We rent small robot arms to workshops, and they come back knocked about. For the next arm we want our own joint: a self-contained hollow rotary joint module with its drive electronics inside. We'll need about 1,500 a year. It's an upper-middle product: cost matters, but a joint that fails at a customer's costs us more.

It has to fit in an 80 mm sleeve, be no longer than 85 mm and weigh under 1 kg. A 10 mm cable bundle must run straight through the middle, and the output must turn without end. We need 5.4 N m all shift at 30 rpm, 19 N m at peak, and 297 degrees a second for short moves. As a wrist it carries 3 kg with its centre 120 mm off the axis. It must also take a 300 N sideways shove on the output face. There should be no play you can feel at the tool. It has to know its output angle at switch-on, and hold the load when the power goes.

The links exist already. The fixed one has a 56 mm bore, opened to 58 mm for the first 1 mm, and eight M3 screws on a 64 mm circle. The moving one has a 42 mm recess, 2 mm deep, and eight M3 screws on a 35 mm circle, in two opposite groups of four at 36 degree steps. The arm gives 48 V, CAN and RS485, and a two-channel 24 V stop circuit. Power and bus go in at the rear of each joint and on to the next. It's used indoors and dry, but no grease may get onto customers' goods or into the electronics. Our workshop must be able to change the drive electronics with hand tools and without opening anything that holds grease.

The designer's answer:

**What the joint has to carry**

The wrist load asks 3 × 9.81 × 0.12 = 3.5 N m, inside the 5.4 N m rating. The 19 N m peak sizes the gear, the clamped joints and the motor current. The sideways shove sizes the output bearing. The cable bundle costs most, because every part on the axis has to be a ring.

**Torque around an open middle**

A direct-drive motor would be simplest. With an air gap of 30 mm radius and 60 mm of active length, about all that the sleeve allows, a short-time shear of 40 kPa gives 2π × 0.03² × 0.06 × 40,000 = 14 N m. That is short of 19 N m and leaves little length for anything else.

A geared motor beside the cables is the next option. In an 80 mm circle, less a 2.5 mm wall and half a 15 mm tube, it can be 30 mm across. Its rotor radius is then about 8 mm against 17 mm for a ring motor, so it gives roughly a quarter of the torque per length. It also needs an extra gear or belt.

I choose a ring motor on the axis with a reducer behind the output. A planetary set with 6 arcminutes of play moves a tool at half a metre by 0.9 mm. A strain wave gear has practically none, and the flat hat type leaves its centre free. Size 14 is rated 5.4 N m and 19 N m, and its flange has the same 64 mm bolt circle as the fixed link. The flexspline, with 200 teeth, is clamped to the body. The circular spline, with 202, turns with the output, so the ratio is 202 / 2 = 101.

**Motor, ratio and current**

The motor is a 50 × 16 mm frameless type: 48 V, 157 W, 0.3 N m, 5,000 rpm. At 297 degrees a second it turns 49.5 × 101 = 5,000 rpm. Peak torque needs 19 / (101 × 0.66) + 0.02 N m of seal drag = 0.31 N m, or 3.8 A rms at 0.081 N m/A. Rated torque needs about 0.10 N m. A ratio near 50 would double the current at peak. The motor could overload the gear, so the drive limits its current to 3.8 A rms.

**One bearing for the output, two for the shaft**

A crossed roller bearing, 38 × 70 × 9 mm, carries the output. The shove acts 18 mm ahead of its rollers: 300 × 0.018 = 5.4 N m, against 35 N m of tilting capacity. Two separated ball bearings would do the same in more length.

The fixed link's screws thread into this bearing's steel outer ring, through the aluminium front flange. Eight M2.5 screws at 1.5 kN clamp the gear stack: 8 × 1,500 × 0.15 × 0.032 = 58 N m by friction, three times the peak. Twelve M2 screws on the circular spline also hold 58 N m. Their heads lie in notches and counterbores, so the faces stay flat.

The motor shaft runs in two 20 × 27 × 4 mm bearings. The front one is held both ways between shoulders and retaining rings, because the gear's thrust changes direction; I estimate 27 N at peak. A wave spring of 19 N preloads the rear one, and alone it could not resist that thrust.

**A tube between the cables and the fast shaft**

Cables must not rub on a shaft at 5,000 rpm, so a tube with an 11.5 mm bore is screwed to the output flange and stands free inside the shaft, with 0.26 mm of air all round. It also carries the output's angle to the rear, so no sensor lead has to pass the gear.

**Keeping the grease in**

There are three rotating gaps and each has a lip seal: 42 mm on the output, 19.9 mm on the shaft, and 15 mm between the wave generator and the tube. O-rings close three faces of the stack and the tube's neck. Screw holes in the output face are blind. The two fast seals cost 0.02 N m × 317 rad/s = 6 W at 30 rpm.

**Holding, and knowing the angle**

A spring-applied brake of 0.3 N m on the motor shaft holds 0.3 × 101 = 30 N m at the output. On the output itself it would have to be a hundred times stronger.

Two magnet rings, one on the shaft and one on the tube, lie in one plane, so a single board reads both across 0.4 mm. Each has tracks of 32 and 31 pole pairs, which makes it absolute.

**Boards, plugs and leads**

The encoder board sits on the bearing carrier's posts and the drive board 3 mm behind it. Six MOSFETs pass their 1.8 W through a silicone pad to the rear cover. Three phase and two thermistor leads rise on one side and two brake leads on the other, each group to its own plug. None crosses the moving joint. The first stop channel disables the gate driver and opens the brake's low side; the second takes the supply from both. Two power and two bus sockets face rearward, one of each leading on to the next joint. Four lugs stand 0.5 mm past the tallest socket, so a joint set down on its rear does not rest on its connectors.

**A stack of turned rings**

At 1,500 a year I turn the body from 6061 bar and tube. A casting would need its tool and then nearly the same turning, since bearing seats and pilots decide whether the gear runs true. Surfaces that must be concentric are turned in one chucking where the tool can reach them all from one side. The output flange and motor shaft are 42CrMo4 because seals run on them. The tube is 7075 and needs hard anodising for the same reason.

Twelve grooves, 0.75 mm deep, add about 3,800 mm² of surface, but most heat has to leave through the link.

**Assembly and service**

The stator is bonded into the housing. The shaft, with rotor, bearings and bearing plate, goes in from the front, and the carrier closes the rear. The flexspline and wave generator follow, then the greased output group and the front flange. Brake, motor encoder hub, tube, output encoder hub, boards and rear cover come last.

To change the drive board, unplug the power and bus cables, draw the through cables, remove four cover screws and four board screws, and unplug the two plugs inside.

**Check against the brief**

- Sleeve and length: met without the guard, 70 of 80 mm across and 74.5 of 85 mm long. The plugs and their cables need room behind that.
- Mass: met by estimate as drawn, about 0.9 of 1 kg. The guard must fit in the rest.
- Cable bundle: met, 11.5 mm bore.
- Endless turning: met by the joint, which has no stops. A bundle fixed to both links still twists, so the arm needs a slip ring or a limit on turns; the buyer has yet to choose.
- 5.4 and 19 N m: not shown. They are the gear's ratings, but catalogues give 5.4 N m at 2,000 rpm of input and 30 rpm asks 3,030, which leaves two thirds of the catalogue's hours. The gear's life is to be checked against the hours the arm needs. That the motor reaches the peak at 3.8 A rests on an estimated efficiency of 0.66 and is to be tested. So is the full shift: I estimate 19 W of loss and a 40 K rise when bolted to a link. In a 25 °C workshop that is 65 °C, which burns a hand left on it.
- Safe to touch: missed. Before release, the joint and the link's warm end must be guarded against touch, and the full-shift test run with the guard on. The 80 mm sleeve leaves 5 mm round the body for it. Its shape over the links and round the rear sockets has still to be worked out, and so has how much hotter the joint runs under it.
- 297 degrees a second: met for short moves, at the motor's full 5,000 rpm and so with no margin.
- 3 kg wrist load: met, 3.5 N m.
- 300 N shove: met in tilting, 8.9 of 35 N m with the wrist load on top. The bearing's radial rating is to be confirmed with its maker.
- Play at the tool, angle at switch-on, two-channel stop, both buses: to be tested.
- Holding without power: met, 3.5 N m of wrist load against 30 N m of brake and 19 N m of gear.
- Links: met in nominal size, on pilots of 56 and 42 mm. Their fits must still be toleranced against the links.
- Grease: every path is sealed; to be tested over life.
- Changing the drive electronics: met, with the gearing closed.
- Knocks in rental: not shown. What a blow at the tool puts on gear and bearing must be worked out, then tested.
- Cost: not costed; quotes for 1,500 a year are needed before release.

These weak spots remain:

- The brake is buried. The boards and the tube must come out first, and drawing the tube opens the inner grease seal.
- The brake's 30 N m exceeds the gear's peak, so routine stops belong to the motor. But the stop circuit and a power cut drop it on a moving joint. The gear's torque in such a stop must be worked out from the arm's inertia; if its maker doesn't allow it, the brake must be weaker.
- The wave generator has no floating coupling. Close fits centre it, to an estimated 0.09 mm at worst. Unless the gear's maker allows that, they must be tightened.
- The roller bearing is matched to the gear and is no catalogue size.
- The drive has no room for large capacitors, so the arm's supply must absorb braking energy. Whether it can is a question for the buyer.
- The power sockets carry 15 A, so only three joints in a chain may draw their 4 A peak together. More can overheat them, so the fuse in the arm's supply must be 15 A, and the joint's fitting instructions must say so. How many joints peak together is still to be asked.
- The rear ports are open to dust, and metal dust can short the boards. They need a gasket, or the boards a coating.
- The motor encoder's track radii must be checked against the sensor's data before boards are ordered. They are drawn at 20.37 and 16.37 mm; other radii would move the sensor and change the magnet ring.

The model does not have these changes yet: it still lacks the touch guard, the dust protection and the tube's hard anodising, and its motor encoder tracks still have the unchecked radii.

design.py (build123d, millimetres) builds the pieces and their assembly, and ends with product, the parts list, where each made piece names the folder of its shop programs. Its other words: bodies: what moves as one, the first standing still; joins: how the copies of a body hold; joints: a tree, each at 0 in the pose drawn; flexible: thin and springy; couples: gears, screws, belts and cables; cables: drawn only; order: each copy with the way it comes from, and how far; show: about six seconds of the product at work; stands: false if it is held, hung or bolted down; mounted: what a wall, door or bench holds; part_of: the larger machine; yearly: how many are made in a year; spec: the ratings, loads, sizes and flows of such a product; drives: what moves each axis; tools: tool points with their payload; unit: two parts of one bought reducer or screw; tolerances: datums, sizes and fits that matter, by piece. Part 1 of 2:

FILE: design.py
"""Hollow rotary joint module, 70 mm: strain wave gear, frameless motor, brake, two encoders and servo drive.

Each piece is built about z, the joint's axis, which points from the output to the rear cover.
A turned profile is a list of corners (diameter, z) or (diameter, z, chamfer), from front to rear.
A bolt circle is (radius, count, first angle).
"""
import math

from build123d import *


# ---------------------------------------------------------------- general
BODY_D = 70
EDGE, LEAD_IN, BEVEL = 0.2, 0.3, 0.5
PRESS, SLIP, GLUE_GAP, SEAL_PRESS = 0.01, 0.02, 0.04, 0.2  # on the diameter
PILOT_PLAY, FLAT_PLAY, CLIP_PLAY = 0.03, 0.1, 0.05  # at the front flange, across milled flats, beside a retaining ring
CAM_PRESS = 0.03  # 18 p6 in the cam's H6 bore
# Four matched fits lie between the front bearing and the circular spline, and three spigots lead to the rear bearing.
# They centre the rigid wave generator, and their turned faces are held to IT6.
GEAR_PLAY, SPIGOT_PLAY = 0.005, 0.01
PITCH = {2: 0.4, 2.5: 0.45, 3: 0.5}
CLEARANCE = {2: 2.2, 2.5: 2.7, 3: 3.2}  # ISO 273, fine
CAP_HEAD = {2: (3.8, 1.5), 2.5: (4.5, 2)}  # ISO 4762: head, key
FINE_PITCH, THREAD_RELIEF_W, THREAD_RELIEF = 0.5, 1, 0.8
TAP_RUN_OUT = 1.2
DOWEL_D, DOWEL_DRILL, DOWEL_CLEARANCE, REAM_RUN_OUT = 2, 1.9, 2.1, 0.7
CORD, GLAND_W, GLAND_DEPTH = 1, 1.5, 0.75  # O-rings and their grooves
FACE_RING_D, TUBE_RING_D = 57, 15

# ---------------------------------------------------------------- front flange
FLANGE_T, BOSS_D, BOSS_H, FOOT_D, FOOT_H = 6, 56, 4.5, 57.5, 0.8
FLANGE_BORE, FLANGE_SPIGOT_H = 52, 1.2
BOLT_R = 32  # size 14 hat gear flange: 8 x M3 on a circle of 64
FLANGE_SCREWS, MOUNT_HOLES = (BOLT_R, 8, 0), (BOLT_R, 8, 22.5)
NOTCH_W, NOTCH_DEPTH = 5.2, 3
STACK_DOWEL, STACK_DOWEL_L, FLANGE_DOWEL_DEPTH = (BOLT_R, 1, 102), 20, 3

# ---------------------------------------------------------------- output flange and its seal
OUTPUT_D, OUTPUT_H, RECESS_D, RECESS_DEPTH = 42, 7, 28.5, 4
OUTPUT_TURN = -14
OUTPUT_R = 17.5
LOAD_THREADS, LOAD_THREAD_DEPTH = [(OUTPUT_R, 2, 18 - 36 * k) for k in range(4)], 6
DIMPLES, DIMPLE_BALL_D, DIMPLE_DEPTH = (OUTPUT_R, 10, 0), 5, 1
CENTRE_SCREWS = [(10.5, 2, angle) for angle in (0, 72)]
CENTRE_THREAD_DEPTH = 2.7  # blind, so that no grease gets past the neck O-ring
OUTPUT_RIM_T, OUTPUT_PILOT_DEPTH, OUTPUT_BORE = 3, 1, 16.5
SPLINE_R = 22.25
SPLINE_SCREWS, SPLINE_DOWEL = (SPLINE_R, 12, 15), (SPLINE_R, 1, 0)
SPLINE_DOWEL_L, SPLINE_DOWEL_DEPTH = 8, 1.5
OUTPUT_SEAL_D, SEAL_W = 54, 4

# ---------------------------------------------------------------- crossed roller bearing
OUTER_RING_W = 9
OUTER_RING_BORE, INNER_RING_D, INNER_RING_W = 55, 54, 6
INNER_RING_SINK = 2  # leaves 1.6 of steel behind the raceway
ROLLER_D, ROLLERS = 2.5, 48
ROLLER_CIRCLE = (OUTER_RING_BORE + INNER_RING_D) / 2

# ---------------------------------------------------------------- strain wave gear
FLEX_TEETH, SPLINE_TEETH = 200, 202
RATIO = SPLINE_TEETH / (SPLINE_TEETH - FLEX_TEETH)
SPLINE_D, SPLINE_BORE, SPLINE_W, SPLINE_PILOT_D, SPLINE_PILOT_H = 50, 36.2, 5, 38, 0.8
FLEX_BORE, FLEX_WALL, FLEX_TIP_D, DIAPHRAGM_T = 35, 0.25, 36.1, 0.4
BRIM_T, BRIM_BORE, BRIM_SPIGOT_H = 2, 48, 0.6
CAM_MAJOR, CAM_MINOR, CAM_W, CAM_L, CAM_HUB_D, CAM_BORE = 24.9, 24.2, 4.5, 8.7, 26, 18
WAVE_SECTION, WAVE_RACE_T, WAVE_BALL_D, WAVE_BALLS = 5, 0.9, 3.5, 21

# ---------------------------------------------------------------- ball bearings 6704, retaining rings and tube seal
JOURNAL_D, SHAFT_BEARING_D, BEARING_W = 20, 27, 4
SHAFT_SHOULDER_D, SEAT_SHOULDER_D = 22, 24.6
SEAL_LAND_D = 19.9  # within the seal's 20 h11 (ISO 6194); the front bearing passes over it without touching
SPRING_ROOM, SPRING_OVERLAP, SPRING_T = 1, 0.2, 0.35
BEARING_CLIP_D, BEARING_CLIP_BORE, BEARING_CLIP_T, BEARING_CLIP_GAP = 28, 24.8, 0.5, 4
CAM_CLIP_D, CAM_CLIP_BORE, CAM_CLIP_T, CAM_CLIP_GAP = 19.7, 17.4, 0.4, 1.5
SHAFT_CLIP_D, SHAFT_CLIP_BORE, SHAFT_CLIP_T, SHAFT_CLIP_GAP = 21.5, 19.2, 0.4, 1.5
TUBE_D, TUBE_SEAL_D, TUBE_SEAL_W = 15, 21, 3
CAM_LIP_BORE, CAM_LIP_W, CAM_UNDERCUT_D = 20.4, 0.5, 21.5

# ---------------------------------------------------------------- bearing plate and finned housing
GROOVES, FIN_PITCH, GROOVE_W = 12, 2.5, 1.5
GROOVE_D = 68.5  # leaves a wall of 1 over the flange screws' threads
HOUSING_L = 34
HUB_D, PLATE_HUB_H, PLATE_PILOT_H, SHAFT_SEAL_D = 32, 4.8, 1, 28
PLATE_T, PLATE_L, FRONT_BEARING_Z, PLATE_SPIGOT_D, PLATE_RECESS_DEPTH = 4, 5.7, 0.8, 54, 1.7
COIL_ROOM, COIL_ROOM_D, COIL_ROOM_BORE = 1, 51, 34  # the end turns stand 1 clear, and 0.6 in the stator's seat
STATOR_STOP_BORE, STATOR_STOP_L, REAR_BORE, STEP_Z = 49, 1, 60, 18.5
LEAD_MARK, LEAD_MARK_D = (26.5, 1, 0), 1.2  # the stator is bonded with the middle of its leads at this spot
GLUE_GROOVES, GLUE_GROOVE_W, GLUE_GROOVE_D = (7, 10.5), 1.5, 50.4
FLANGE_THREAD_DEPTH, REAR_THREAD_DEPTH, STACK_DOWEL_DEPTH = 9.2, 5.2, 4
SHORT_DOWEL_L, SHORT_DOWEL_DEPTH = 6, 3

# ---------------------------------------------------------------- frameless motor and shaft
STATOR_D, STATOR_BORE, STACK_L, SLOTS, SLOT_D, TOOTH_W = 50, 35.6, 8.6, 18, 46, 2.8
WINDING_D, WINDING_BORE, WINDING_L, COIL_W, END_RING_T = 48.8, 36.5, 16, 6, 1.2
ROTOR_D, ROTOR_BORE, ROTOR_L, YOKE_D, POLES, MAGNET_W, MAGNET_L = 34.8, 30, 11.5, 32, 20, 4.2, 10
SHAFT_BORE, SHAFT_NOSE_L, CAM_SEAT_L, COLLAR_W = 15.5, 5.4, 4.1, 0.8
CAM_FLATS, BRAKE_FLATS = 17.2, 19
CAM_BAND_L = 1.5  # behind its flats the cam's seat is tight all round, so that no grease gets past the tube seal
CAM_GUIDE_D, CAM_GUIDE_L = 17.95, 1.5  # the cam slips over this tip and finds the flats before it is pressed
SHAFT_THREAD_D, THREAD_L, HUB_PILOT_L = 18, 2.5, 1
KEY_SLOT_W, SHAFT_TAIL_L = 3.2, 1.5  # with the tube out, a flat key holds the shaft by its tail while the hub is turned

# ---------------------------------------------------------------- shield and bearing carrier
SHIELD_D, SHIELD_BORE, SHIELD_T = 59.6, 32.4, 0.5
WEB_T, POST_BORE, POST_H, POST_LIP_H, WINDOW_W = 3, 47, 15.5, 0.8, 28
CARRIER_R = 27.5
CARRIER_SCREWS, CARRIER_DOWEL = (CARRIER_R, 4, 22.5), (CARRIER_R, 1, 135)
LEAD_NOTCH_X, LEAD_NOTCH_W, LEAD_NOTCH_R = 22, 14, 2.2

# ---------------------------------------------------------------- spring-applied brake
BRAKE_D, BRAKE_BORE, BRAKE_PILOT_D, BRAKE_PILOT_H, BRAKE_PLAY = 46, 27, 30, 0.8, 0.2
BRAKE_PLATE_T, DISC_T, BRAKE_GAP, ARMATURE_T, BRAKE_BODY_L = 1, 1.2, 0.1, 1.2, 5
DISC_D, DISC_HUB_D, DISC_HUB_L, DISC_FLOAT = 36.5, 24, 1.7, 0.3
BRAKE_R = 20.75
BRAKE_SCREWS, BRAKE_SINK, BRAKE_POST_D = (BRAKE_R, 3, 30), 3, 4
BRAKE_SPRINGS, BRAKE_SPRING_D = (BRAKE_R, 4, 45), 3
BRAKE_COIL_D, BRAKE_COIL_BORE, BRAKE_POCKET_DEPTH = 36.5, 30, 4

# ---------------------------------------------------------------- encoders and cable tube
CENTRE_PLATE_T, THROUGH_BORE, CENTRE_SINK_D, CENTRE_SINK = 3, 11.5, 4.5, 2.1
NECK_D, NECK_GLAND_Z, TUBE_THREAD_D, TUBE_SET_BACK = 16.4, 1.7, 14, 0.5
# Each ring has a master track of 32 pole pairs and, further in, a nonius track of 31. Its sensor fixes their radii.
POLE_PAIRS = 32
MOTOR_POLE_W, MOTOR_TRACK_PITCH = 2, 4  # iC-MU200: tracks at radii 20.37 and 16.37
OUTPUT_POLE_W, OUTPUT_TRACK_PITCH = 1.28, 3.6  # iC-MU: tracks at radii 13.04 and 9.44
MOTOR_SENSOR_R = POLE_PAIRS * MOTOR_POLE_W / math.pi - MOTOR_TRACK_PITCH / 2
OUTPUT_SENSOR_R = POLE_PAIRS * OUTPUT_POLE_W / math.pi - OUTPUT_TRACK_PITCH / 2
MOTOR_RING_D, MOTOR_RING_BORE, OUTPUT_RING_D, OUTPUT_RING_BORE = 44, 30, 29, 16
RING_T, RING_LIP_H, SENSOR_H, SENSOR_GAP = 1.1, 0.8, 0.9, 0.4
MOTOR_HUB_D, MOTOR_HUB_BORE, MOTOR_HUB_RIM_D = 25, 23, 45.6
MOTOR_HUB_NOSE_L, MOTOR_HUB_WEB_T, RING_RELIEF = 1.8, 0.8, 0.4
SPANNER_HOLES, SPANNER_HOLE_D = (13.75, 2, 0), 1.5
OUTPUT_HUB_D, OUTPUT_HUB_L, OUTPUT_HUB_T, OUTPUT_SLOT_DEPTH = 22, 4.8, 2.8, 1.2

# ---------------------------------------------------------------- boards and sockets
BOARD_D, BOARD_BORE, ENCODER_BOARD_T, DRIVE_BOARD_T = 57, 15, 1, 1.6
BOARD_PLAY, BOARD_SCREWS = 0.2, (25.75, 4, 45)
BOARD_NOTCH_X, BOARD_NOTCH_R, BRAKE_NOTCH_W = 23.5, 1, 5
STANDOFF_H, STANDOFF_D, POST_THREAD_DEPTH = 3, 4, 5.2
FET_SIZE, FET_H, FET_COLUMNS, FET_ROWS = 3.3, 1, (-6, 0, 6), (17.5, 22)
MOTOR_SOCKET, MOTOR_SOCKET_X, MOTOR_PIN_PITCH = (7.5, 16.5, 2), 16.3, 2  # Molex Pico-Lock 2.0, 6 ways
BRAKE_SOCKET, BRAKE_SOCKET_X, BRAKE_PIN_PITCH = (4.25, 4, 2.9), -17.7, 1  # JST SH, 2 ways
POWER_SOCKET, POWER_SOCKETS = (10.2, 5.2, 7.4), [(-6.5, -21.2), (6.5, -21.2)]  # Amass XT30UPB-M
POWER_PIN_PITCH, POWER_PIN_HOLE = 5, 1.8
BUS_SOCKET, BUS_SOCKETS = (14.5, 4.25, 4.2), [(-16, -8.2), (-16, 8.2)]  # JST GH, 9 ways: bus and stop, in and on
STACKER, STACKER_XY = (4.7, 3.8, STANDOFF_H / 2), (-22, 8)  # Hirose DF12, 10 ways, 3 high when mated
SOCKET_WALL, PLUG_DEPTH, PLUG_GRIP = 0.4, 3, 1
PHASE_WIRE_D, SIGNAL_WIRE_D, LEAD_R, LEAD_BEND_R = 1.1, 0.7, 23.75, 4

# ---------------------------------------------------------------- rear cover
COVER_RIM_L, COVER_L, LUG_W, LUG_ANGLES = 11.5, 14, 5.5, (-15, -75)  # each lug has its opposite
COVER_BORE, COVER_WALL, COVER_HOLE_D = 58, 1.2, 14
DECK_D, DECK_Z = 57, 10.5  # the sunk rear face: the plugs' latches stand above it, and all sockets below the lugs
COVER_PILOT_D, COVER_PILOT_DEPTH, COVER_HAUNCH = 60.1, 7, 0.8
POCKET_D, COLLAR_D, PEDESTAL_W, PEDESTAL_Y, COVER_FILLET = 56, 17, 19, 15, 2.2
COVER_SCREWS, COVER_DOWEL, COVER_SINK_D, COVER_SINK = (BOLT_R, 4, 45), (BOLT_R, 1, 90), 4.2, 3.5
COVER_DOWEL_DEPTH, PORT_PLAY, PORT_R = 3.5, 0.7, 1.2
PAD, PAD_SQUEEZE = (17, 8.5, 2), 0.5
PORTS = [(POWER_SOCKET, POWER_SOCKETS), (BUS_SOCKET, BUS_SOCKETS)]

# ---------------------------------------------------------------- stations, from the face of the front flange
TUBE_AT = RECESS_DEPTH - OUTPUT_H
SPLINE_AT = CAM_AT = OUTPUT_RIM_T
INNER_RING_AT = SPLINE_AT + SPLINE_W
ROLLERS_AT = INNER_RING_AT + INNER_RING_W / 2
BRIM_AT = FLANGE_T + OUTER_RING_W
PLATE_AT = BRIM_AT + BRIM_T
HOUSING_AT = PLATE_AT + FIN_PITCH
FRONT_BEARING_AT = PLATE_AT + FRONT_BEARING_Z
SHAFT_AT = FRONT_BEARING_AT + BEARING_W
SHIELD_AT = HOUSING_AT + STEP_Z
MOTOR_AT = SHIELD_AT - COIL_ROOM - WINDING_L / 2
CARRIER_AT = SHIELD_AT + SHIELD_T
REAR_BEARING_AT = 36
BRAKE_AT = CARRIER_AT + WEB_T
ARMATURE_AT = BRAKE_AT + BRAKE_PLATE_T + DISC_T + BRAKE_GAP
BRAKE_BODY_AT = ARMATURE_AT + ARMATURE_T
SPRING_AT = REAR_BEARING_AT + BEARING_W
DISC_AT = SPRING_AT + DISC_FLOAT
MOTOR_HUB_AT = DISC_AT + DISC_HUB_L + DISC_FLOAT
SHAFT_END_AT = MOTOR_HUB_AT + HUB_PILOT_L + THREAD_RELIEF_W + THREAD_L + SHAFT_TAIL_L
ENCODER_BOARD_AT = CARRIER_AT + POST_H
RINGS_AT = ENCODER_BOARD_AT - SENSOR_H - SENSOR_GAP - RING_T
OUTPUT_HUB_AT = RINGS_AT - OUTPUT_HUB_T
STANDOFF_AT = ENCODER_BOARD_AT + ENCODER_BOARD_T
DRIVE_BOARD_AT = STANDOFF_AT + STANDOFF_H
SOCKETS_AT = DRIVE_BOARD_AT + DRIVE_BOARD_T
PAD_AT = SOCKETS_AT + FET_H - PAD_SQUEEZE
COVER_AT = HOUSING_AT + HOUSING_L

# ---------------------------------------------------------------- turned profiles
FLANGE_OUTSIDE = [
    (BOSS_D, -BOSS_H, BEVEL), (BOSS_D, -FOOT_H), (FOOT_D, -FOOT_H, EDGE), (FOOT_D, 0),
    (BODY_D, 0, LEAD_IN), (BODY_D, FLANGE_T, EDGE),
    (OUTER_RING_BORE - PILOT_PLAY, FLANGE_T), (OUTER_RING_BORE - PILOT_PLAY, FLANGE_T + FLANGE_SPIGOT_H, LEAD_IN)]
FLANGE_INSIDE = [
    (OUTPUT_SEAL_D, -BOSS_H, EDGE), (OUTPUT_SEAL_D, SEAL_W - BOSS_H),
    (FLANGE_BORE, SEAL_W - BOSS_H), (FLANGE_BORE, FLANGE_T + FLANGE_SPIGOT_H, EDGE)]

OUTPUT_WEB_Z = OUTPUT_RIM_T - OUTPUT_PILOT_DEPTH
OUTPUT_OUTSIDE = [(OUTPUT_D, -OUTPUT_H, BEVEL), (OUTPUT_D, 0), (SPLINE_D, 0, EDGE), (SPLINE_D, OUTPUT_RIM_T, EDGE)]
OUTPUT_INSIDE = [
    (RECESS_D, -OUTPUT_H, BEVEL), (RECESS_D, TUBE_AT), (OUTPUT_BORE, TUBE_AT, BEVEL), (OUTPUT_BORE, OUTPUT_WEB_Z, EDGE),
    (SPLINE_PILOT_D, OUTPUT_WEB_Z), (SPLINE_PILOT_D, OUTPUT_RIM_T, LEAD_IN)]

NECK_L = OUTPUT_WEB_Z - TUBE_AT
TUBE_SHOULDER_Z = OUTPUT_HUB_AT + HUB_PILOT_L - TUBE_AT
TUBE_THREAD_Z = TUBE_SHOULDER_Z + THREAD_RELIEF_W
TUBE_END_Z = COVER_AT + DECK_Z - TUBE_SET_BACK - TUBE_AT
TUBE_TAIL_D = TUBE_THREAD_D - THREAD_RELIEF
TUBE_OUTSIDE = [
    (RECESS_D - SLIP, -CENTRE_PLATE_T, LEAD_IN), (RECESS_D - SLIP, 0, LEAD_IN),
    (NECK_D, 0), (NECK_D, NECK_L, EDGE),
    (TUBE_D - SLIP, NECK_L), (TUBE_D - SLIP, TUBE_SHOULDER_Z, EDGE),
    (TUBE_THREAD_D, TUBE_SHOULDER_Z), (TUBE_THREAD_D, TUBE_THREAD_Z + THREAD_L - THREAD_RELIEF / 2),
    (TUBE_TAIL_D, TUBE_THREAD_Z + THREAD_L), (TUBE_TAIL_D, TUBE_END_Z, EDGE)]
TUBE_INSIDE = [(THROUGH_BORE, -CENTRE_PLATE_T, BEVEL), (THROUGH_BORE, TUBE_END_Z, LEAD_IN)]

BEARING_CLIP_Z, PLATE_SHOULDER_Z = FRONT_BEARING_Z - BEARING_CLIP_T, FRONT_BEARING_Z + BEARING_W + CLIP_PLAY
PLATE_OUTSIDE = [
    (HUB_D, -PLATE_HUB_H, BEVEL), (HUB_D, -PLATE_PILOT_H),
    (BRIM_BORE - GEAR_PLAY, -PLATE_PILOT_H, LEAD_IN), (BRIM_BORE - GEAR_PLAY, 0),
    (GROOVE_D, 0), (GROOVE_D, GROOVE_W), (BODY_D, GROOVE_W), (BODY_D, FIN_PITCH),
    (PLATE_SPIGOT_D - SPIGOT_PLAY, FIN_PITCH), (PLATE_SPIGOT_D - SPIGOT_PLAY, PLATE_T, LEAD_IN),
    (HUB_D, PLATE_T), (HUB_D, PLATE_L, EDGE)]
PLATE_INSIDE = [
    (SHAFT_SEAL_D, -PLATE_HUB_H, LEAD_IN), (SHAFT_SEAL_D, SEAL_W - PLATE_HUB_H),
    (SHAFT_BEARING_D + GEAR_PLAY, SEAL_W - PLATE_HUB_H, EDGE), (SHAFT_BEARING_D + GEAR_PLAY, PLATE_SHOULDER_Z),
    (SEAT_SHOULDER_D, PLATE_SHOULDER_Z), (SEAT_SHOULDER_D, PLATE_L, EDGE)]

STATOR_SHOULDER_Z = MOTOR_AT - STACK_L / 2 - HOUSING_AT
HOUSING_GROOVES = [k * FIN_PITCH for k in range(GROOVES - 1)]  # the bearing plate has the first groove
HOUSING_OUTSIDE = [(BODY_D, 0), (BODY_D, HOUSING_L, EDGE)]
HOUSING_INSIDE = [
    (PLATE_SPIGOT_D, 0, LEAD_IN), (PLATE_SPIGOT_D, PLATE_RECESS_DEPTH),
    (COIL_ROOM_D, PLATE_RECESS_DEPTH), (COIL_ROOM_D, STATOR_SHOULDER_Z - STATOR_STOP_L),
    (STATOR_STOP_BORE, STATOR_SHOULDER_Z - STATOR_STOP_L), (STATOR_STOP_BORE, STATOR_SHOULDER_Z, EDGE),
    (STATOR_D, STATOR_SHOULDER_Z), (STATOR_D, STEP_Z, LEAD_IN), (REAR_BORE, STEP_Z), (REAR_BORE, HOUSING_L, LEAD_IN)]

CAM_SHOULDER_Z = CAM_AT + CAM_L - SHAFT_AT
SHAFT_NOSE_Z = CAM_SHOULDER_Z - SHAFT_NOSE_L
CAM_GUIDE_Z, CAM_FLATS_L = SHAFT_NOSE_Z + CAM_GUIDE_L, SHAFT_NOSE_L - CAM_BAND_L
CAM_PRESS_Z = CAM_GUIDE_Z + LEAD_IN
CAM_GROOVE_Z = CAM_SHOULDER_Z - CAM_SEAT_L - CAM_CLIP_T - CLIP_PLAY
SHAFT_GROOVE_Z = -BEARING_W - SHAFT_CLIP_T - CLIP_PLAY
FRONT_JOURNAL_Z = LEAD_IN - BEARING_W
ROTOR_SEAT_Z = MOTOR_AT - ROTOR_L / 2 - SHAFT_AT
COLLAR_Z = ROTOR_SEAT_Z + ROTOR_L
REAR_JOURNAL_Z = REAR_BEARING_AT - SHAFT_AT
BRAKE_FLATS_Z = SPRING_AT - SHAFT_AT
SHAFT_RELIEF_Z = MOTOR_HUB_AT + HUB_PILOT_L - SHAFT_AT
SHAFT_END_Z = SHAFT_END_AT - SHAFT_AT
SHAFT_TAIL_Z, SHAFT_TAIL_D = SHAFT_END_Z - SHAFT_TAIL_L, SHAFT_THREAD_D - THREAD_RELIEF
SHAFT_OUTSIDE = [
    (CAM_GUIDE_D, SHAFT_NOSE_Z, LEAD_IN), (CAM_GUIDE_D, CAM_GUIDE_Z),
    (CAM_BORE + CAM_PRESS, CAM_PRESS_Z), (CAM_BORE + CAM_PRESS, CAM_SHOULDER_Z),
    (SEAL_LAND_D, CAM_SHOULDER_Z, LEAD_IN), (SEAL_LAND_D, -BEARING_W), (JOURNAL_D + PRESS, FRONT_JOURNAL_Z), (JOURNAL_D + PRESS, 0),
    (SHAFT_SHOULDER_D, 0), (SHAFT_SHOULDER_D, ROTOR_SEAT_Z),
    (ROTOR_BORE - GLUE_GAP, ROTOR_SEAT_Z, BEVEL), (ROTOR_BORE - GLUE_GAP, COLLAR_Z),
    (YOKE_D, COLLAR_Z), (YOKE_D, COLLAR_Z + COLLAR_W, EDGE),
    (SHAFT_SHOULDER_D, COLLAR_Z + COLLAR_W), (SHAFT_SHOULDER_D, REAR_JOURNAL_Z),
    (JOURNAL_D + PRESS, REAR_JOURNAL_Z), (JOURNAL_D + PRESS, SHAFT_RELIEF_Z, LEAD_IN),
    (SHAFT_THREAD_D, SHAFT_RELIEF_Z), (SHAFT_THREAD_D, SHAFT_TAIL_Z - THREAD_RELIEF / 2),
    (SHAFT_TAIL_D, SHAFT_TAIL_Z), (SHAFT_TAIL_D, SHAFT_END_Z)]
SHAFT_INSIDE = [(SHAFT_BORE, SHAFT_NOSE_Z, LEAD_IN), (SHAFT_BORE, SHAFT_END_Z, EDGE)]

CARRIER_HUB_Z = REAR_BEARING_AT - CARRIER_AT
SPRING_SEAT_Z = CARRIER_HUB_Z + BEARING_W + SPRING_ROOM
CARRIER_L = POST_H + POST_LIP_H
CARRIER_OUTSIDE = [
    (HUB_D, CARRIER_HUB_Z, LEAD_IN), (HUB_D, 0),
    (REAR_BORE - SPIGOT_PLAY, 0, LEAD_IN), (REAR_BORE - SPIGOT_PLAY, CARRIER_L, LEAD_IN)]
CARRIER_INSIDE = [
    (SHAFT_BEARING_D + SPIGOT_PLAY, CARRIER_HUB_Z, LEAD_IN), (SHAFT_BEARING_D + SPIGOT_PLAY, SPRING_SEAT_Z),
    (SEAT_SHOULDER_D, SPRING_SEAT_Z), (SEAT_SHOULDER_D, WEB_T + BRAKE_PILOT_H),
    (POST_BORE, WEB_T + BRAKE_PILOT_H), (POST_BORE, POST_H, LEAD_IN),
    (BOARD_D + BOARD_PLAY, POST_H), (BOARD_D + BOARD_PLAY, CARRIER_L, LEAD_IN)]

HUB_RING_Z = RINGS_AT - MOTOR_HUB_AT
HUB_FLOOR_Z = HUB_RING_Z - RING_RELIEF
HUB_THREAD = (HUB_PILOT_L, HUB_PILOT_L + THREAD_RELIEF_W + THREAD_L)  # the step in front of it seats on the shaft's shoulder
MOTOR_HUB_OUTSIDE = [
    (SHAFT_SHOULDER_D, 0), (SHAFT_SHOULDER_D, MOTOR_HUB_NOSE_L),
    (MOTOR_HUB_D, MOTOR_HUB_NOSE_L, LEAD_IN), (MOTOR_HUB_D, HUB_FLOOR_Z - MOTOR_HUB_WEB_T),
    (MOTOR_HUB_RIM_D, HUB_FLOOR_Z - MOTOR_HUB_WEB_T, EDGE), (MOTOR_HUB_RIM_D, HUB_RING_Z + RING_LIP_H, EDGE)]
MOTOR_HUB_INSIDE = [
    (JOURNAL_D + PRESS + SLIP, 0, EDGE), (JOURNAL_D + PRESS + SLIP, HUB_THREAD[0]),
    (SHAFT_THREAD_D, HUB_THREAD[0]), (SHAFT_THREAD_D, HUB_THREAD[1]),
    (MOTOR_HUB_BORE, HUB_THREAD[1]), (MOTOR_HUB_BORE, HUB_FLOOR_Z, EDGE),
    (MOTOR_RING_BORE, HUB_FLOOR_Z), (MOTOR_RING_BORE, HUB_RING_Z),
    (MOTOR_RING_D + GLUE_GAP, HUB_RING_Z), (MOTOR_RING_D + GLUE_GAP, HUB_RING_Z + RING_LIP_H, LEAD_IN)]

OUTPUT_HUB_OUTSIDE = [
    (OUTPUT_HUB_D, 0, EDGE), (OUTPUT_HUB_D, OUTPUT_HUB_T),
    (OUTPUT_RING_BORE - GLUE_GAP, OUTPUT_HUB_T), (OUTPUT_RING_BORE - GLUE_GAP, OUTPUT_HUB_L, LEAD_IN)]
OUTPUT_HUB_INSIDE = [
    (TUBE_D + SLIP, 0, EDGE), (TUBE_D + SLIP, HUB_PILOT_L), (TUBE_THREAD_D, HUB_PILOT_L), (TUBE_THREAD_D, OUTPUT_HUB_L)]

CEILING_Z, POCKET_Z = PAD_AT + PAD[2] - COVER_AT, DECK_Z - COVER_WALL
COVER_OUTSIDE = [(BODY_D, 0, EDGE), (BODY_D, COVER_L, LEAD_IN)]
COVER_INSIDE = [
    (COVER_PILOT_D, 0, LEAD_IN), (COVER_PILOT_D, COVER_PILOT_DEPTH), (COVER_BORE, COVER_PILOT_DEPTH),
    (COVER_BORE, CEILING_Z, COVER_HAUNCH), (COVER_HOLE_D, CEILING_Z, LEAD_IN), (COVER_HOLE_D, DECK_Z, BEVEL),
    (DECK_D, DECK_Z), (DECK_D, COVER_L, LEAD_IN)]

ON_BASE = (Align.CENTER, Align.CENTER, Align.MIN)
HANGING = (Align.CENTER, Align.CENTER, Align.MAX)


# ================================================================ shared features
def chamfered(profile):
    """The corners (diameter, z) of a closed profile, with its chamfers cut."""
    corners = []
    for k, (d, z, *size) in enumerate(profile):
        if not size:
            corners.append((d, z))
            continue
        for other in (profile[k - 1], profile[(k + 1) % len(profile)]):
            share = size[0] / math.hypot((other[0] - d) / 2, other[1] - z)
            corners.append((d + (other[0] - d) * share, z + (other[1] - z) * share))
    return corners


def half_section(outside, inside):
    """The sketch that a turned piece is revolved from."""
    with BuildSketch(Plane.XZ) as section:
        Polygon(*[(d / 2, z) for d, z in chamfered(outside + inside[::-1])], align=None)
    return section.sketch


def annulus(d, bore, z=0):
    with BuildSketch(Plane.XY.offset(z)) as ring:
        Circle(d / 2)
        Circle(bore / 2, mode=Mode.SUBTRACT)
    return ring.sketch


def rim_notches(circle, width, z=0):
    """Round-ended notches from a bolt circle out through the rim."""
    with BuildSketch(Plane.XY.offset(z)) as notches:
        with PolarLocations(*circle), Locations((width / 2, 0)):
            SlotCenterToCenter(width, width)
    return notches.sketch


def beside_flats(across, z):
    """What two opposite flats take off a round."""
    with BuildSketch(Plane.XY.offset(z)) as waste:
        Rectangle(2 * across, across)
        Rectangle(across, across, mode=Mode.SUBTRACT)
    return waste.sketch


def key_slot(z):
    """A slot across the end of a sleeve, for a key."""
    with BuildSketch(Plane.XY.offset(z)) as slot:
        Rectangle(KEY_SLOT_W, JOURNAL_D)
    return slot.sketch


def two_flat_bore(d, across):
    """The bore that a shaft with two flats drives."""
    with BuildSketch() as bore:
        Circle(d / 2)
        Rectangle(across + FLAT_PLAY, 2 * d, mode=Mode.INTERSECT)
    return bore.sketch


def drill(circle, d, z=0, depth=None):
    with Locations((0, 0, z)), PolarLocations(*circle):
        Hole(d / 2, depth)


def tap_blind(circle, size, z, depth):
    drill(circle, size, z, depth)
    drill(circle, size - PITCH[size], z, depth + TAP_RUN_OUT)


def ream_blind(circle, z, depth):
    drill(circle, DOWEL_D, z, depth)
    drill(circle, DOWEL_DRILL, z, depth + REAM_RUN_OUT)


def centres(*circles):
    """The (x, y) of every hole of these bolt circles."""
    return [(place.position.X, place.position.Y) for circle in circles for place in PolarLocations(*circle)]


# ================================================================ made pieces
def make_front_flange():
    with BuildPart() as flange:
        revolve(half_section(FLANGE_OUTSIDE, FLANGE_INSIDE), Axis.Z)
        extrude(rim_notches(FLANGE_SCREWS, NOTCH_W), NOTCH_DEPTH, mode=Mode.SUBTRACT)
        drill(FLANGE_SCREWS, CLEARANCE[2.5])
        drill(MOUNT_HOLES, CLEARANCE[3])
        drill(STACK_DOWEL, DOWEL_CLEARANCE, FLANGE_T, FLANGE_DOWEL_DEPTH)
    return flange.part


def make_output_flange():
    with BuildPart() as flange:
        revolve(half_section(OUTPUT_OUTSIDE, OUTPUT_INSIDE), Axis.Z)
        for pair in LOAD_THREADS:
            tap_blind(pair, 3, -OUTPUT_H, LOAD_THREAD_DEPTH)
        with Locations((0, 0, DIMPLE_DEPTH - DIMPLE_BALL_D / 2 - OUTPUT_H)), PolarLocations(*DIMPLES):
            Sphere(DIMPLE_BALL_D / 2, mode=Mode.SUBTRACT)
        for pair in CENTRE_SCREWS:
            tap_blind(pair, 2, TUBE_AT, CENTRE_THREAD_DEPTH)
        drill(SPLINE_SCREWS, 2)
        ream_blind(SPLINE_DOWEL, OUTPUT_RIM_T, SPLINE_DOWEL_DEPTH)
    return flange.part


def make_cable_tube():
    with BuildPart() as tube:
        revolve(half_section(TUBE_OUTSIDE, TUBE_INSIDE), Axis.Z)
        extrude(annulus(RECESS_D, TUBE_RING_D, NECK_GLAND_Z), GLAND_W, mode=Mode.SUBTRACT)
        extrude(annulus(RECESS_D, TUBE_TAIL_D, TUBE_SHOULDER_Z), THREAD_RELIEF_W, mode=Mode.SUBTRACT)
        for pair in CENTRE_SCREWS:
            drill(pair, CLEARANCE[2])
            drill(pair, CENTRE_SINK_D, -CENTRE_PLATE_T, CENTRE_SINK)
    return tube.part


def make_bearing_plate():
    gland = FACE_RING_D + CORD
    with BuildPart() as plate:
        revolve(half_section(PLATE_OUTSIDE, PLATE_INSIDE), Axis.Z)
        extrude(annulus(gland + GLAND_W, gland - GLAND_W), GLAND_DEPTH, mode=Mode.SUBTRACT)
        extrude(annulus(BEARING_CLIP_D, BEARING_CLIP_BORE, BEARING_CLIP_Z), BEARING_CLIP_T + CLIP_PLAY, mode=Mode.SUBTRACT)
        extrude(annulus(COIL_ROOM_D, COIL_ROOM_BORE, PLATE_T), -COIL_ROOM, mode=Mode.SUBTRACT)
        drill(FLANGE_SCREWS, CLEARANCE[2.5])
        drill(STACK_DOWEL, DOWEL_CLEARANCE)
    return plate.part


def make_finned_housing():
    with BuildPart() as housing:
        revolve(half_section(HOUSING_OUTSIDE, HOUSING_INSIDE), Axis.Z)
        for z in HOUSING_GROOVES:
            extrude(annulus(BODY_D, GROOVE_D, z), GROOVE_W, mode=Mode.SUBTRACT)
        for z in GLUE_GROOVES:
            extrude(annulus(GLUE_GROOVE_D, STATOR_STOP_BORE, z), GLUE_GROOVE_W, mode=Mode.SUBTRACT)
        with Locations((0, 0, STEP_Z)), PolarLocations(*LEAD_MARK):
            Cone(0, LEAD_MARK_D / 2, LEAD_MARK_D / 2, align=HANGING, mode=Mode.SUBTRACT)
        tap_blind(FLANGE_SCREWS, 2.5, 0, FLANGE_THREAD_DEPTH)
        tap_blind(CARRIER_SCREWS, 2.5, STEP_Z, REAR_THREAD_DEPTH)
        tap_blind(COVER_SCREWS, 2, HOUSING_L, REAR_THREAD_DEPTH)
        ream_blind(STACK_DOWEL, 0, STACK_DOWEL_DEPTH)
        ream_blind(CARRIER_DOWEL, STEP_Z, SHORT_DOWEL_DEPTH)
        ream_blind(COVER_DOWEL, HOUSING_L, SHORT_DOWEL_DEPTH)
    return housing.part


def make_motor_shaft():
    with BuildPart() as shaft:
        revolve(half_section(SHAFT_OUTSIDE, SHAFT_INSIDE), Axis.Z)
        extrude(annulus(YOKE_D, SHAFT_TAIL_D, SHAFT_RELIEF_Z), THREAD_RELIEF_W, mode=Mode.SUBTRACT)
        extrude(annulus(CAM_CLIP_D, CAM_CLIP_BORE, CAM_GROOVE_Z), CAM_CLIP_T + CLIP_PLAY, mode=Mode.SUBTRACT)
        extrude(annulus(SHAFT_CLIP_D, SHAFT_CLIP_BORE, SHAFT_GROOVE_Z), SHAFT_CLIP_T + CLIP_PLAY, mode=Mode.SUBTRACT)
        extrude(key_slot(SHAFT_TAIL_Z), SHAFT_TAIL_L, mode=Mode.SUBTRACT)
        extrude(beside_flats(CAM_FLATS, SHAFT_NOSE_Z), CAM_FLATS_L, mode=Mode.SUBTRACT)
        extrude(beside_flats(BRAKE_FLATS, BRAKE_FLATS_Z), SHAFT_END_Z - BRAKE_FLATS_Z, mode=Mode.SUBTRACT)
    return shaft.part


def lead_notch():
    """The way of the motor's leads through shield and carrier."""
    with BuildSketch() as notch:
        with Locations((LEAD_NOTCH_X, 0)):
            RectangleRounded(LEAD_NOTCH_W, LEAD_NOTCH_W, LEAD_NOTCH_R, align=(Align.MIN, Align.CENTER))
    return notch.sketch


def make_shield_plate():
    with BuildPart() as shield:
        extrude(annulus(SHIELD_D, SHIELD_BORE), SHIELD_T)
        extrude(lead_notch(), SHIELD_T, mode=Mode.SUBTRACT)
        extrude(rim_notches(CARRIER_SCREWS, CLEARANCE[2.5] + EDGE), SHIELD_T, mode=Mode.SUBTRACT)
        extrude(rim_notches(CARRIER_DOWEL, CLEARANCE[2] + EDGE), SHIELD_T, mode=Mode.SUBTRACT)
    return shield.part


def make_bearing_carrier():
    with BuildPart() as carrier:
        revolve(half_section(CARRIER_OUTSIDE, CARRIER_INSIDE), Axis.Z)
        with BuildSketch(Plane.XY.offset(WEB_T)):  # leaves four posts and the brake's pilot
            Circle(POST_BORE / 2)
            Rectangle(BODY_D, WINDOW_W)
            Rectangle(WINDOW_W, BODY_D)
            Circle((BRAKE_PILOT_D - BRAKE_PLAY) / 2, mode=Mode.SUBTRACT)
        extrude(amount=CARRIER_L, mode=Mode.SUBTRACT)
        extrude(lead_notch(), WEB_T, mode=Mode.SUBTRACT)
        drill(CARRIER_SCREWS, CLEARANCE[2.5])
        drill(CARRIER_DOWEL, DOWEL_CLEARANCE, 0, SHORT_DOWEL_DEPTH)
        drill(BRAKE_SCREWS, 2)
        tap_blind(BOARD_SCREWS, 2, POST_H, POST_THREAD_DEPTH)
    return carrier.part


def make_motor_encoder_hub():
    with BuildPart() as hub:
        revolve(half_section(MOTOR_HUB_OUTSIDE, MOTOR_HUB_INSIDE), Axis.Z)
        drill(SPANNER_HOLES, SPANNER_HOLE_D)
    return hub.part


def make_output_encoder_hub():
    with BuildPart() as hub:
        revolve(half_section(OUTPUT_HUB_OUTSIDE, OUTPUT_HUB_INSIDE), Axis.Z)
        extrude(key_slot(OUTPUT_HUB_L), -OUTPUT_SLOT_DEPTH, mode=Mode.SUBTRACT)
    return hub.part


def round_board(thickness):
    """A bare board with a notch for the motor's leads and one for the brake's."""
    with BuildPart() as board:
        with BuildSketch():
            Circle(BOARD_D / 2)
            Circle(BOARD_BORE / 2, mode=Mode.SUBTRACT)
            for angle, width in ((0, LEAD_NOTCH_W), (180, BRAKE_NOTCH_W)):
                with PolarLocations(BOARD_NOTCH_X, 1, angle):
                    RectangleRounded(LEAD_NOTCH_W, width, BOARD_NOTCH_R, align=(Align.MIN, Align.CENTER), mode=Mode.SUBTRACT)
        extrude(amount=thickness)
        drill(BOARD_SCREWS, CLEARANCE[2])
    return board.part


def make_encoder_board():
    with BuildPart() as board:
        add(round_board(ENCODER_BOARD_T))
    return board.part


def make_drive_board():
    with BuildPart() as board:
        add(round_board(DRIVE_BOARD_T))
        with Locations(*POWER_SOCKETS), GridLocations(POWER_PIN_PITCH, 0, 2, 1):
            Hole(POWER_PIN_HOLE / 2)
    return board.part


def make_thermal_pad():
    with BuildPart() as pad:
        with BuildSketch():
            RectangleRounded(PAD[0], PAD[1], BOARD_NOTCH_R)
        extrude(amount=PAD[2])
    return pad.part


def cover_pocket():
    """Headroom over the drive board; it leaves a collar round the tube and a pedestal over the MOSFETs."""
    with BuildSketch(Plane.XY.offset(CEILING_Z)) as pocket:
        Circle(POCKET_D / 2)
        with Locations((0, PEDESTAL_Y)):
            Rectangle(PEDESTAL_W, POCKET_D, align=(Align.CENTER, Align.MIN), mode=Mode.SUBTRACT)
        fillet(pocket.vertices().filter_by_position(Axis.Y, PEDESTAL_Y / 2, POCKET_D), COVER_FILLET)
        Circle(COLLAR_D / 2, mode=Mode.SUBTRACT)
    return pocket.sketch


def make_rear_cover():
    with BuildPart() as cover:
        revolve(half_section(COVER_OUTSIDE, COVER_INSIDE), Axis.Z)
        with BuildSketch(Plane.XY.offset(COVER_RIM_L)):
            Circle(BODY_D)
            for angle in LUG_ANGLES:
                Rectangle(BODY_D + LUG_W, LUG_W, rotation=angle, mode=Mode.SUBTRACT)
        extrude(amount=COVER_L - COVER_RIM_L, mode=Mode.SUBTRACT)
        extrude(cover_pocket(), POCKET_Z - CEILING_Z, mode=Mode.SUBTRACT)
        with BuildSketch(Plane.XY.offset(POCKET_Z)):
            for (length, width, _), places in PORTS:
                with Locations(*places):
                    RectangleRounded(length + 2 * PORT_PLAY, width + 2 * PORT_PLAY, PORT_R)
        extrude(amount=COVER_WALL, mode=Mode.SUBTRACT)
        drill(COVER_SCREWS, CLEARANCE[2])
        drill(COVER_SCREWS, COVER_SINK_D, COVER_RIM_L, COVER_SINK)
        drill(COVER_DOWEL, DOWEL_CLEARANCE, 0, COVER_DOWEL_DEPTH)
    return cover.part


# ================================================================ output bearing and gear, bought
def raceway(z):
    """The square section that the crossed rollers run in."""
    with BuildSketch(Plane.XZ) as section:
        with Locations((ROLLER_CIRCLE / 2, z)):
            Rectangle(ROLLER_D + SLIP, ROLLER_D + SLIP, rotation=45)
    return section.sketch


def make_output_bearing_outer_ring():
    gland = FACE_RING_D + CORD
    with BuildPart() as ring:
        revolve(half_section([(BODY_D, 0, EDGE), (BODY_D, OUTER_RING_W)],
                             [(OUTER_RING_BORE, 0, LEAD_IN), (OUTER_RING_BORE, OUTER_RING_W, EDGE)]), Axis.Z)
        revolve(raceway(ROLLERS_AT - FLANGE_T), Axis.Z, mode=Mode.SUBTRACT)
        for z in (0, OUTER_RING_W - GLAND_DEPTH):
            extrude(annulus(gland + GLAND_W, gland - GLAND_W, z), GLAND_DEPTH, mode=Mode.SUBTRACT)
        drill(FLANGE_SCREWS, CLEARANCE[2.5])
        drill(MOUNT_HOLES, 3)
        drill(STACK_DOWEL, DOWEL_CLEARANCE)
    return ring.part


def make_output_bearing_inner_ring():
    with BuildPart() as ring:
        extrude(annulus(INNER_RING_D, SPLINE_PILOT_D), INNER_RING_W)
        chamfer(ring.edges().filter_by(GeomType.CIRCLE), EDGE)
        revolve(raceway(INNER_RING_W / 2), Axis.Z, mode=Mode.SUBTRACT)
        drill(SPLINE_SCREWS, CLEARANCE[2])
        drill(SPLINE_SCREWS, CAP_HEAD[2][0] + EDGE, INNER_RING_W, INNER_RING_SINK)
        drill(SPLINE_DOWEL, DOWEL_CLEARANCE, 0, SPLINE_DOWEL_DEPTH + BEVEL)
    return ring.part


def make_output_bearing_rollers():
    with BuildPart() as rollers:
        extrude(annulus(ROLLER_CIRCLE + EDGE, ROLLER_CIRCLE - EDGE), ROLLER_D / 4, both=True)  # cage
        for first, lean in ((0, 45), (360 / ROLLERS, -45)):
            with PolarLocations(ROLLER_CIRCLE / 2, ROLLERS // 2, first):
                Cylinder(ROLLER_D / 2, ROLLER_D - EDGE, rotation=(0, lean, 0))
    return rollers.part


def make_circular_spline():
    with BuildPart() as spline:
        extrude(annulus(SPLINE_D, SPLINE_BORE), SPLINE_W)
        extrude(annulus(SPLINE_PILOT_D - GEAR_PLAY, SPLINE_BORE, -SPLINE_PILOT_H), SPLINE_W + 2 * SPLINE_PILOT_H)
        drill(SPLINE_SCREWS, CLEARANCE[2])
        drill(SPLINE_DOWEL, DOWEL_CLEARANCE)
    return spline.part


def make_flexspline():
    # Its mouth is drawn round and without teeth; the wave generator makes it oval
    mouth, cup_d, spigot_d = CAM_AT - BRIM_AT, FLEX_BORE + 2 * FLEX_WALL, OUTER_RING_BORE - GEAR_PLAY
    outside = [(FLEX_TIP_D, mouth), (FLEX_TIP_D, mouth + SPLINE_W), (cup_d, mouth + SPLINE_W + BEVEL), (cup_d, 0, BEVEL),
               (FLANGE_BORE, 0), (FLANGE_BORE, -BRIM_SPIGOT_H), (spigot_d, -BRIM_SPIGOT_H), (spigot_d, 0),
               (BODY_D, 0), (BODY_D, BRIM_T)]
    inside = [(FLEX_BORE, mouth), (FLEX_BORE, DIAPHRAGM_T, BEVEL + EDGE), (BRIM_BORE, DIAPHRAGM_T), (BRIM_BORE, BRIM_T, EDGE)]
    with BuildPart() as flexspline:
        revolve(half_section(outside, inside), Axis.Z)
        drill(FLANGE_SCREWS, CLEARANCE[2.5])
        drill(STACK_DOWEL, DOWEL_CLEARANCE)
    return flexspline.part


def make_wave_generator_cam():
    """The gear's maker grinds its bore to order: two flats, a seat for the tube seal, and an undercut
    that gives the retaining ring room and a puller its grip."""
    floor = CAM_L - CAM_SEAT_L
    with BuildPart() as cam:
        with BuildSketch():
            Ellipse(CAM_MAJOR / 2, CAM_MINOR / 2)
        extrude(amount=CAM_W)
        with Locations((0, 0, CAM_W)):
            Cylinder(CAM_HUB_D / 2, CAM_L - CAM_W, align=ON_BASE)
        extrude(two_flat_bore(CAM_BORE, CAM_FLATS), CAM_L, mode=Mode.SUBTRACT)
        Hole(CAM_LIP_BORE / 2, floor)
        Hole(TUBE_SEAL_D / 2, TUBE_SEAL_W)
        extrude(annulus(CAM_UNDERCUT_D, CAM_BORE, floor), TUBE_SEAL_W + CAM_LIP_W - floor, mode=Mode.SUBTRACT)
        with Locations((0, 0, CAM_L)):  # grips the shaft's round band and clears the ends of its flats
            Hole(CAM_BORE / 2, CAM_BAND_L + LEAD_IN)
        rims = cam.edges().filter_by(GeomType.CIRCLE).group_by(Axis.Z)
        chamfer(rims[0] + rims[-1], LEAD_IN)
    return cam.part


def make_wave_generator_bearing():
    a, b = CAM_MAJOR / 2, CAM_MINOR / 2
    angles = [2 * math.pi * (k + 0.5) / WAVE_BALLS for k in range(WAVE_BALLS)]
    with BuildPart() as bearing:
        for rise in (0, WAVE_SECTION - WAVE_RACE_T):
            with BuildSketch():
                Ellipse(a + rise + WAVE_RACE_T, b + rise + WAVE_RACE_T)
                Ellipse(a + rise, b + rise, mode=Mode.SUBTRACT)
            extrude(amount=CAM_W)
        with Locations(*[((a + WAVE_SECTION / 2) * math.cos(t), (b + WAVE_SECTION / 2) * math.sin(t), CAM_W / 2) for t in angles]):
            Sphere(WAVE_BALL_D / 2)
    return bearing.part


# ================================================================ motor and brake, bought
def make_motor_stator():
    with BuildPart() as stator:
        extrude(annulus(STATOR_D - GLUE_GAP, SLOT_D), STACK_L / 2, both=True)
        extrude(annulus(WINDING_BORE, STATOR_BORE), STACK_L / 2, both=True)  # pole shoes
        with PolarLocations((SLOT_D + WINDING_BORE) / 4, SLOTS):
            Box((SLOT_D - WINDING_BORE) / 2 + BEVEL, TOOTH_W, STACK_L)
    return stator.part

def make_motor_winding():
    with BuildPart() as coil:
        with BuildSketch(Plane.YZ.offset(WINDING_BORE / 2 + EDGE)):
            SlotOverall(WINDING_L - END_RING_T, COIL_W, rotation=90)
            Rectangle(TOOTH_W, STACK_L, mode=Mode.SUBTRACT)
        extrude(amount=(SLOT_D - WINDING_BORE) / 2 - BEVEL)
    with BuildPart() as winding:
        for z in (-WINDING_L / 2, WINDING_L / 2 - END_RING_T):
            extrude(annulus(WINDING_D, WINDING_BORE, z), END_RING_T)
        with PolarLocations(0, SLOTS):
            add(coil.part)
    return winding.part


def make_motor_rotor():
    with BuildPart() as rotor:
        extrude(annulus(YOKE_D, ROTOR_BORE), ROTOR_L / 2, both=True)
        chamfer(rotor.edges().filter_by(GeomType.CIRCLE).group_by(SortBy.RADIUS)[0], LEAD_IN)
        with BuildSketch():
            with PolarLocations(YOKE_D / 2, POLES):
                Rectangle(ROTOR_D - YOKE_D + BEVEL, MAGNET_W)
            add(annulus(ROTOR_D, YOKE_D - BEVEL), mode=Mode.INTERSECT)
        extrude(amount=MAGNET_L / 2, both=True)
    return rotor.part


def make_brake_plate():
    with BuildPart() as plate:
        extrude(annulus(BRAKE_D, BRAKE_PILOT_D), BRAKE_PLATE_T)
        chamfer(plate.edges().filter_by(GeomType.CIRCLE).group_by(Axis.Z)[0], LEAD_IN)
        with PolarLocations(*BRAKE_SCREWS), Locations((0, 0, BRAKE_PLATE_T)):
            Cylinder(BRAKE_POST_D / 2, DISC_T + BRAKE_GAP + ARMATURE_T, align=ON_BASE)
        drill(BRAKE_SCREWS, CLEARANCE[2])
    return plate.part


def make_brake_disc():
    """It slides on the shaft's flats, and so finds its own place between plate and armature."""
    front = BRAKE_AT + BRAKE_PLATE_T + BRAKE_GAP / 2 - DISC_AT
    with BuildPart() as disc:
        Cylinder(DISC_HUB_D / 2, front, align=ON_BASE)
        with Locations((0, 0, front)):
            Cylinder(DISC_D / 2, DISC_T, align=ON_BASE)
        with Locations((0, 0, DISC_HUB_L)):
            Cylinder(SHAFT_SHOULDER_D / 2 + EDGE, front, align=ON_BASE, mode=Mode.SUBTRACT)
        extrude(two_flat_bore(JOURNAL_D + FLAT_PLAY, BRAKE_FLATS), DISC_HUB_L, mode=Mode.SUBTRACT)
    return disc.part


def make_brake_armature():
    with BuildPart() as armature:
        extrude(annulus(BRAKE_D, BRAKE_BORE), ARMATURE_T)
        extrude(rim_notches(BRAKE_SCREWS, BRAKE_POST_D + BRAKE_GAP), ARMATURE_T, mode=Mode.SUBTRACT)
    return armature.part


def make_brake_body():
    with BuildPart() as body:
        extrude(annulus(BRAKE_D, BRAKE_BORE), BRAKE_BODY_L)
        extrude(annulus(BRAKE_COIL_D, BRAKE_COIL_BORE), BRAKE_POCKET_DEPTH, mode=Mode.SUBTRACT)
        extrude(rim_notches(BRAKE_SCREWS, BRAKE_POST_D, BRAKE_BODY_L), -BRAKE_SINK, mode=Mode.SUBTRACT)
        drill(BRAKE_SCREWS, CLEARANCE[2])
        drill(BRAKE_SPRINGS, BRAKE_SPRING_D + EDGE, 0, BRAKE_POCKET_DEPTH)
    return body.part


def make_ring(d, bore, height):
    """The brake's coil and springs, the encoders' magnet rings and the boards' standoffs."""
    with BuildPart() as ring:
        extrude(annulus(d, bore), height)
    return ring.part


# ================================================================ standard parts
def make_inner_race(bore):
    with BuildPart() as race:
        revolve(half_section([(bore + 2.2, 0), (bore + 2.2, BEARING_W)], [(bore, 0, EDGE), (bore, BEARING_W, EDGE)]), Axis.Z)
    return race.part


def make_outer_race(bore, d):
    # The outer ring, with balls and shields as one band a little below its faces
    land, lip = d - 2, bore + 2.3
    with BuildPart() as race:
        revolve(half_section([(d, 0, EDGE), (d, BEARING_W, EDGE)], [(land, 0), (land, BEARING_W)]), Axis.Z)
        extrude(annulus(land, lip, LEAD_IN), BEARING_W - 2 * LEAD_IN)
    return race.part


def make_lip_seal(shaft, d, width=SEAL_W):
    """Its closed back is at z = 0; the lip is drawn 0.1 into the shaft, and the rubber rim 0.1 into its seat."""
    wall = width / 4
    heel = shaft + 2.5 * wall
    outside = [(heel, 0), (d + SEAL_PRESS, 0, LEAD_IN), (d + SEAL_PRESS, width, LEAD_IN),
               (d - 2 * wall, width), (d - 2 * wall, wall), (heel + wall, wall)]
    inside = [(shaft + BEVEL, BEVEL), (shaft - EDGE, width - 1.5 * wall), (shaft + wall, width - wall), (heel, width - wall)]
    with BuildPart() as seal:
        revolve(half_section(outside, inside), Axis.Z)
    return seal.part


def make_retaining_ring(d, bore, thickness, gap):
    with BuildPart() as ring:
        extrude(annulus(d, bore), thickness)
        with Locations((0, bore / 2)):
            Box(gap, bore, thickness, align=ON_BASE, mode=Mode.SUBTRACT)
    return ring.part


def make_o_ring(bore):
    with BuildPart() as ring:
        Torus((bore + CORD) / 2, CORD / 2)
    return ring.part


def make_wave_spring():
    """Three waves, 1.9 high when free, 21 N/mm: 19 N at 950 MPa. Drawn 0.1 into the bearing and the carrier that it presses apart."""
    rise, angles = (SPRING_ROOM + SPRING_OVERLAP - SPRING_T) / 2, [math.radians(a) for a in range(0, 360, 10)]
    with BuildPart() as spring:
        with BuildLine() as rims:
            for d in (SEAT_SHOULDER_D, SHAFT_BEARING_D - EDGE):
                Spline(*[(d / 2 * math.cos(t), d / 2 * math.sin(t), rise * math.cos(3 * t) - SPRING_T / 2) for t in angles], periodic=True)
        add(Solid.extrude(Face.make_surface_from_curves(*rims.edges()), (0, 0, SPRING_T)))
    return spring.part


def hexagon(across, z):
    with BuildSketch(Plane.XY.offset(z)) as outline:
        RegularPolygon(across / 2, 6, major_radius=False)
    return outline.sketch


def make_cap_screw(size, length):
    head, key = CAP_HEAD[size]
    with BuildPart() as screw:
        Cylinder(head / 2, size, align=ON_BASE)
        Cylinder(size / 2, length, align=HANGING)
        ends = screw.edges().filter_by(GeomType.CIRCLE).sort_by(Axis.Z)
        chamfer([ends[0], ends[-1]], size / 10)
        extrude(hexagon(key, size), -0.55 * size, mode=Mode.SUBTRACT)
    return screw.part


def make_dowel(length):
    with BuildPart() as dowel:
        Cylinder(DOWEL_D / 2, length, align=ON_BASE)
        chamfer(dowel.edges().filter_by(GeomType.CIRCLE), EDGE)
    return dowel.part


# ================================================================ electrical parts, bought
def make_mosfet():
    with BuildPart() as mosfet:
        Box(FET_SIZE, FET_SIZE, FET_H, align=ON_BASE)
    return mosfet.part


def make_upright_socket(size, ways, pitch, pin_d):
    """A shroud that opens to the rear, keyed by two cut corners."""
    length, width, height = size
    with BuildPart() as socket:
        Box(length, width, height, align=ON_BASE)
        with BuildSketch(Plane.XY.offset(height)) as mouth:
            Rectangle(length - 2 * SOCKET_WALL, width - 2 * SOCKET_WALL)
            chamfer(mouth.vertices().group_by(Axis.X)[0], width / 4)
        extrude(amount=-0.75 * height, mode=Mode.SUBTRACT)
        with GridLocations(pitch, 0, ways, 1):
            Cylinder(pin_d / 2, height - PLUG_GRIP, align=ON_BASE)
    return socket.part


def make_side_socket(size):
    """A shroud that opens toward +x."""
    length, width, height = size
    with BuildPart() as socket:
        Box(length, width, height, align=ON_BASE)
        with Locations((length / 2, 0, height / 2)):
            Box(2 * PLUG_DEPTH, width - 2 * SOCKET_WALL, height - SOCKET_WALL, mode=Mode.SUBTRACT)
    return socket.part


def make_plug(size):
    """The plug of a side socket, about that socket's origin."""
    length, width, height = size
    with BuildPart() as plug:
        with Locations(((length - PLUG_DEPTH) / 2, 0, height / 2)):
            Box(PLUG_DEPTH, width - 2 * SOCKET_WALL, height - SOCKET_WALL)
        with Locations(((length + PLUG_GRIP) / 2, 0, height / 2)):
            Box(PLUG_GRIP, width, height - SOCKET_WALL)
    return plug.part


def make_stacker(mode):
    """Half of the connector between the boards: with a tongue (Mode.ADD) or its slot (Mode.SUBTRACT)."""
    length, width, height = STACKER
    with BuildPart() as half:
        Box(length, width, height, align=ON_BASE)
        with Locations((0, 0, height)):
            Box(length - 2 * SOCKET_WALL, width / 2, height, mode=mode)
    return half.part


# ================================================================ placing
AXIS = Location((0, 0, BODY_D / 2), (-90, 0, 0))  # the joint lies level, its output toward -y
FLIP = Rot(180, 0, 0)
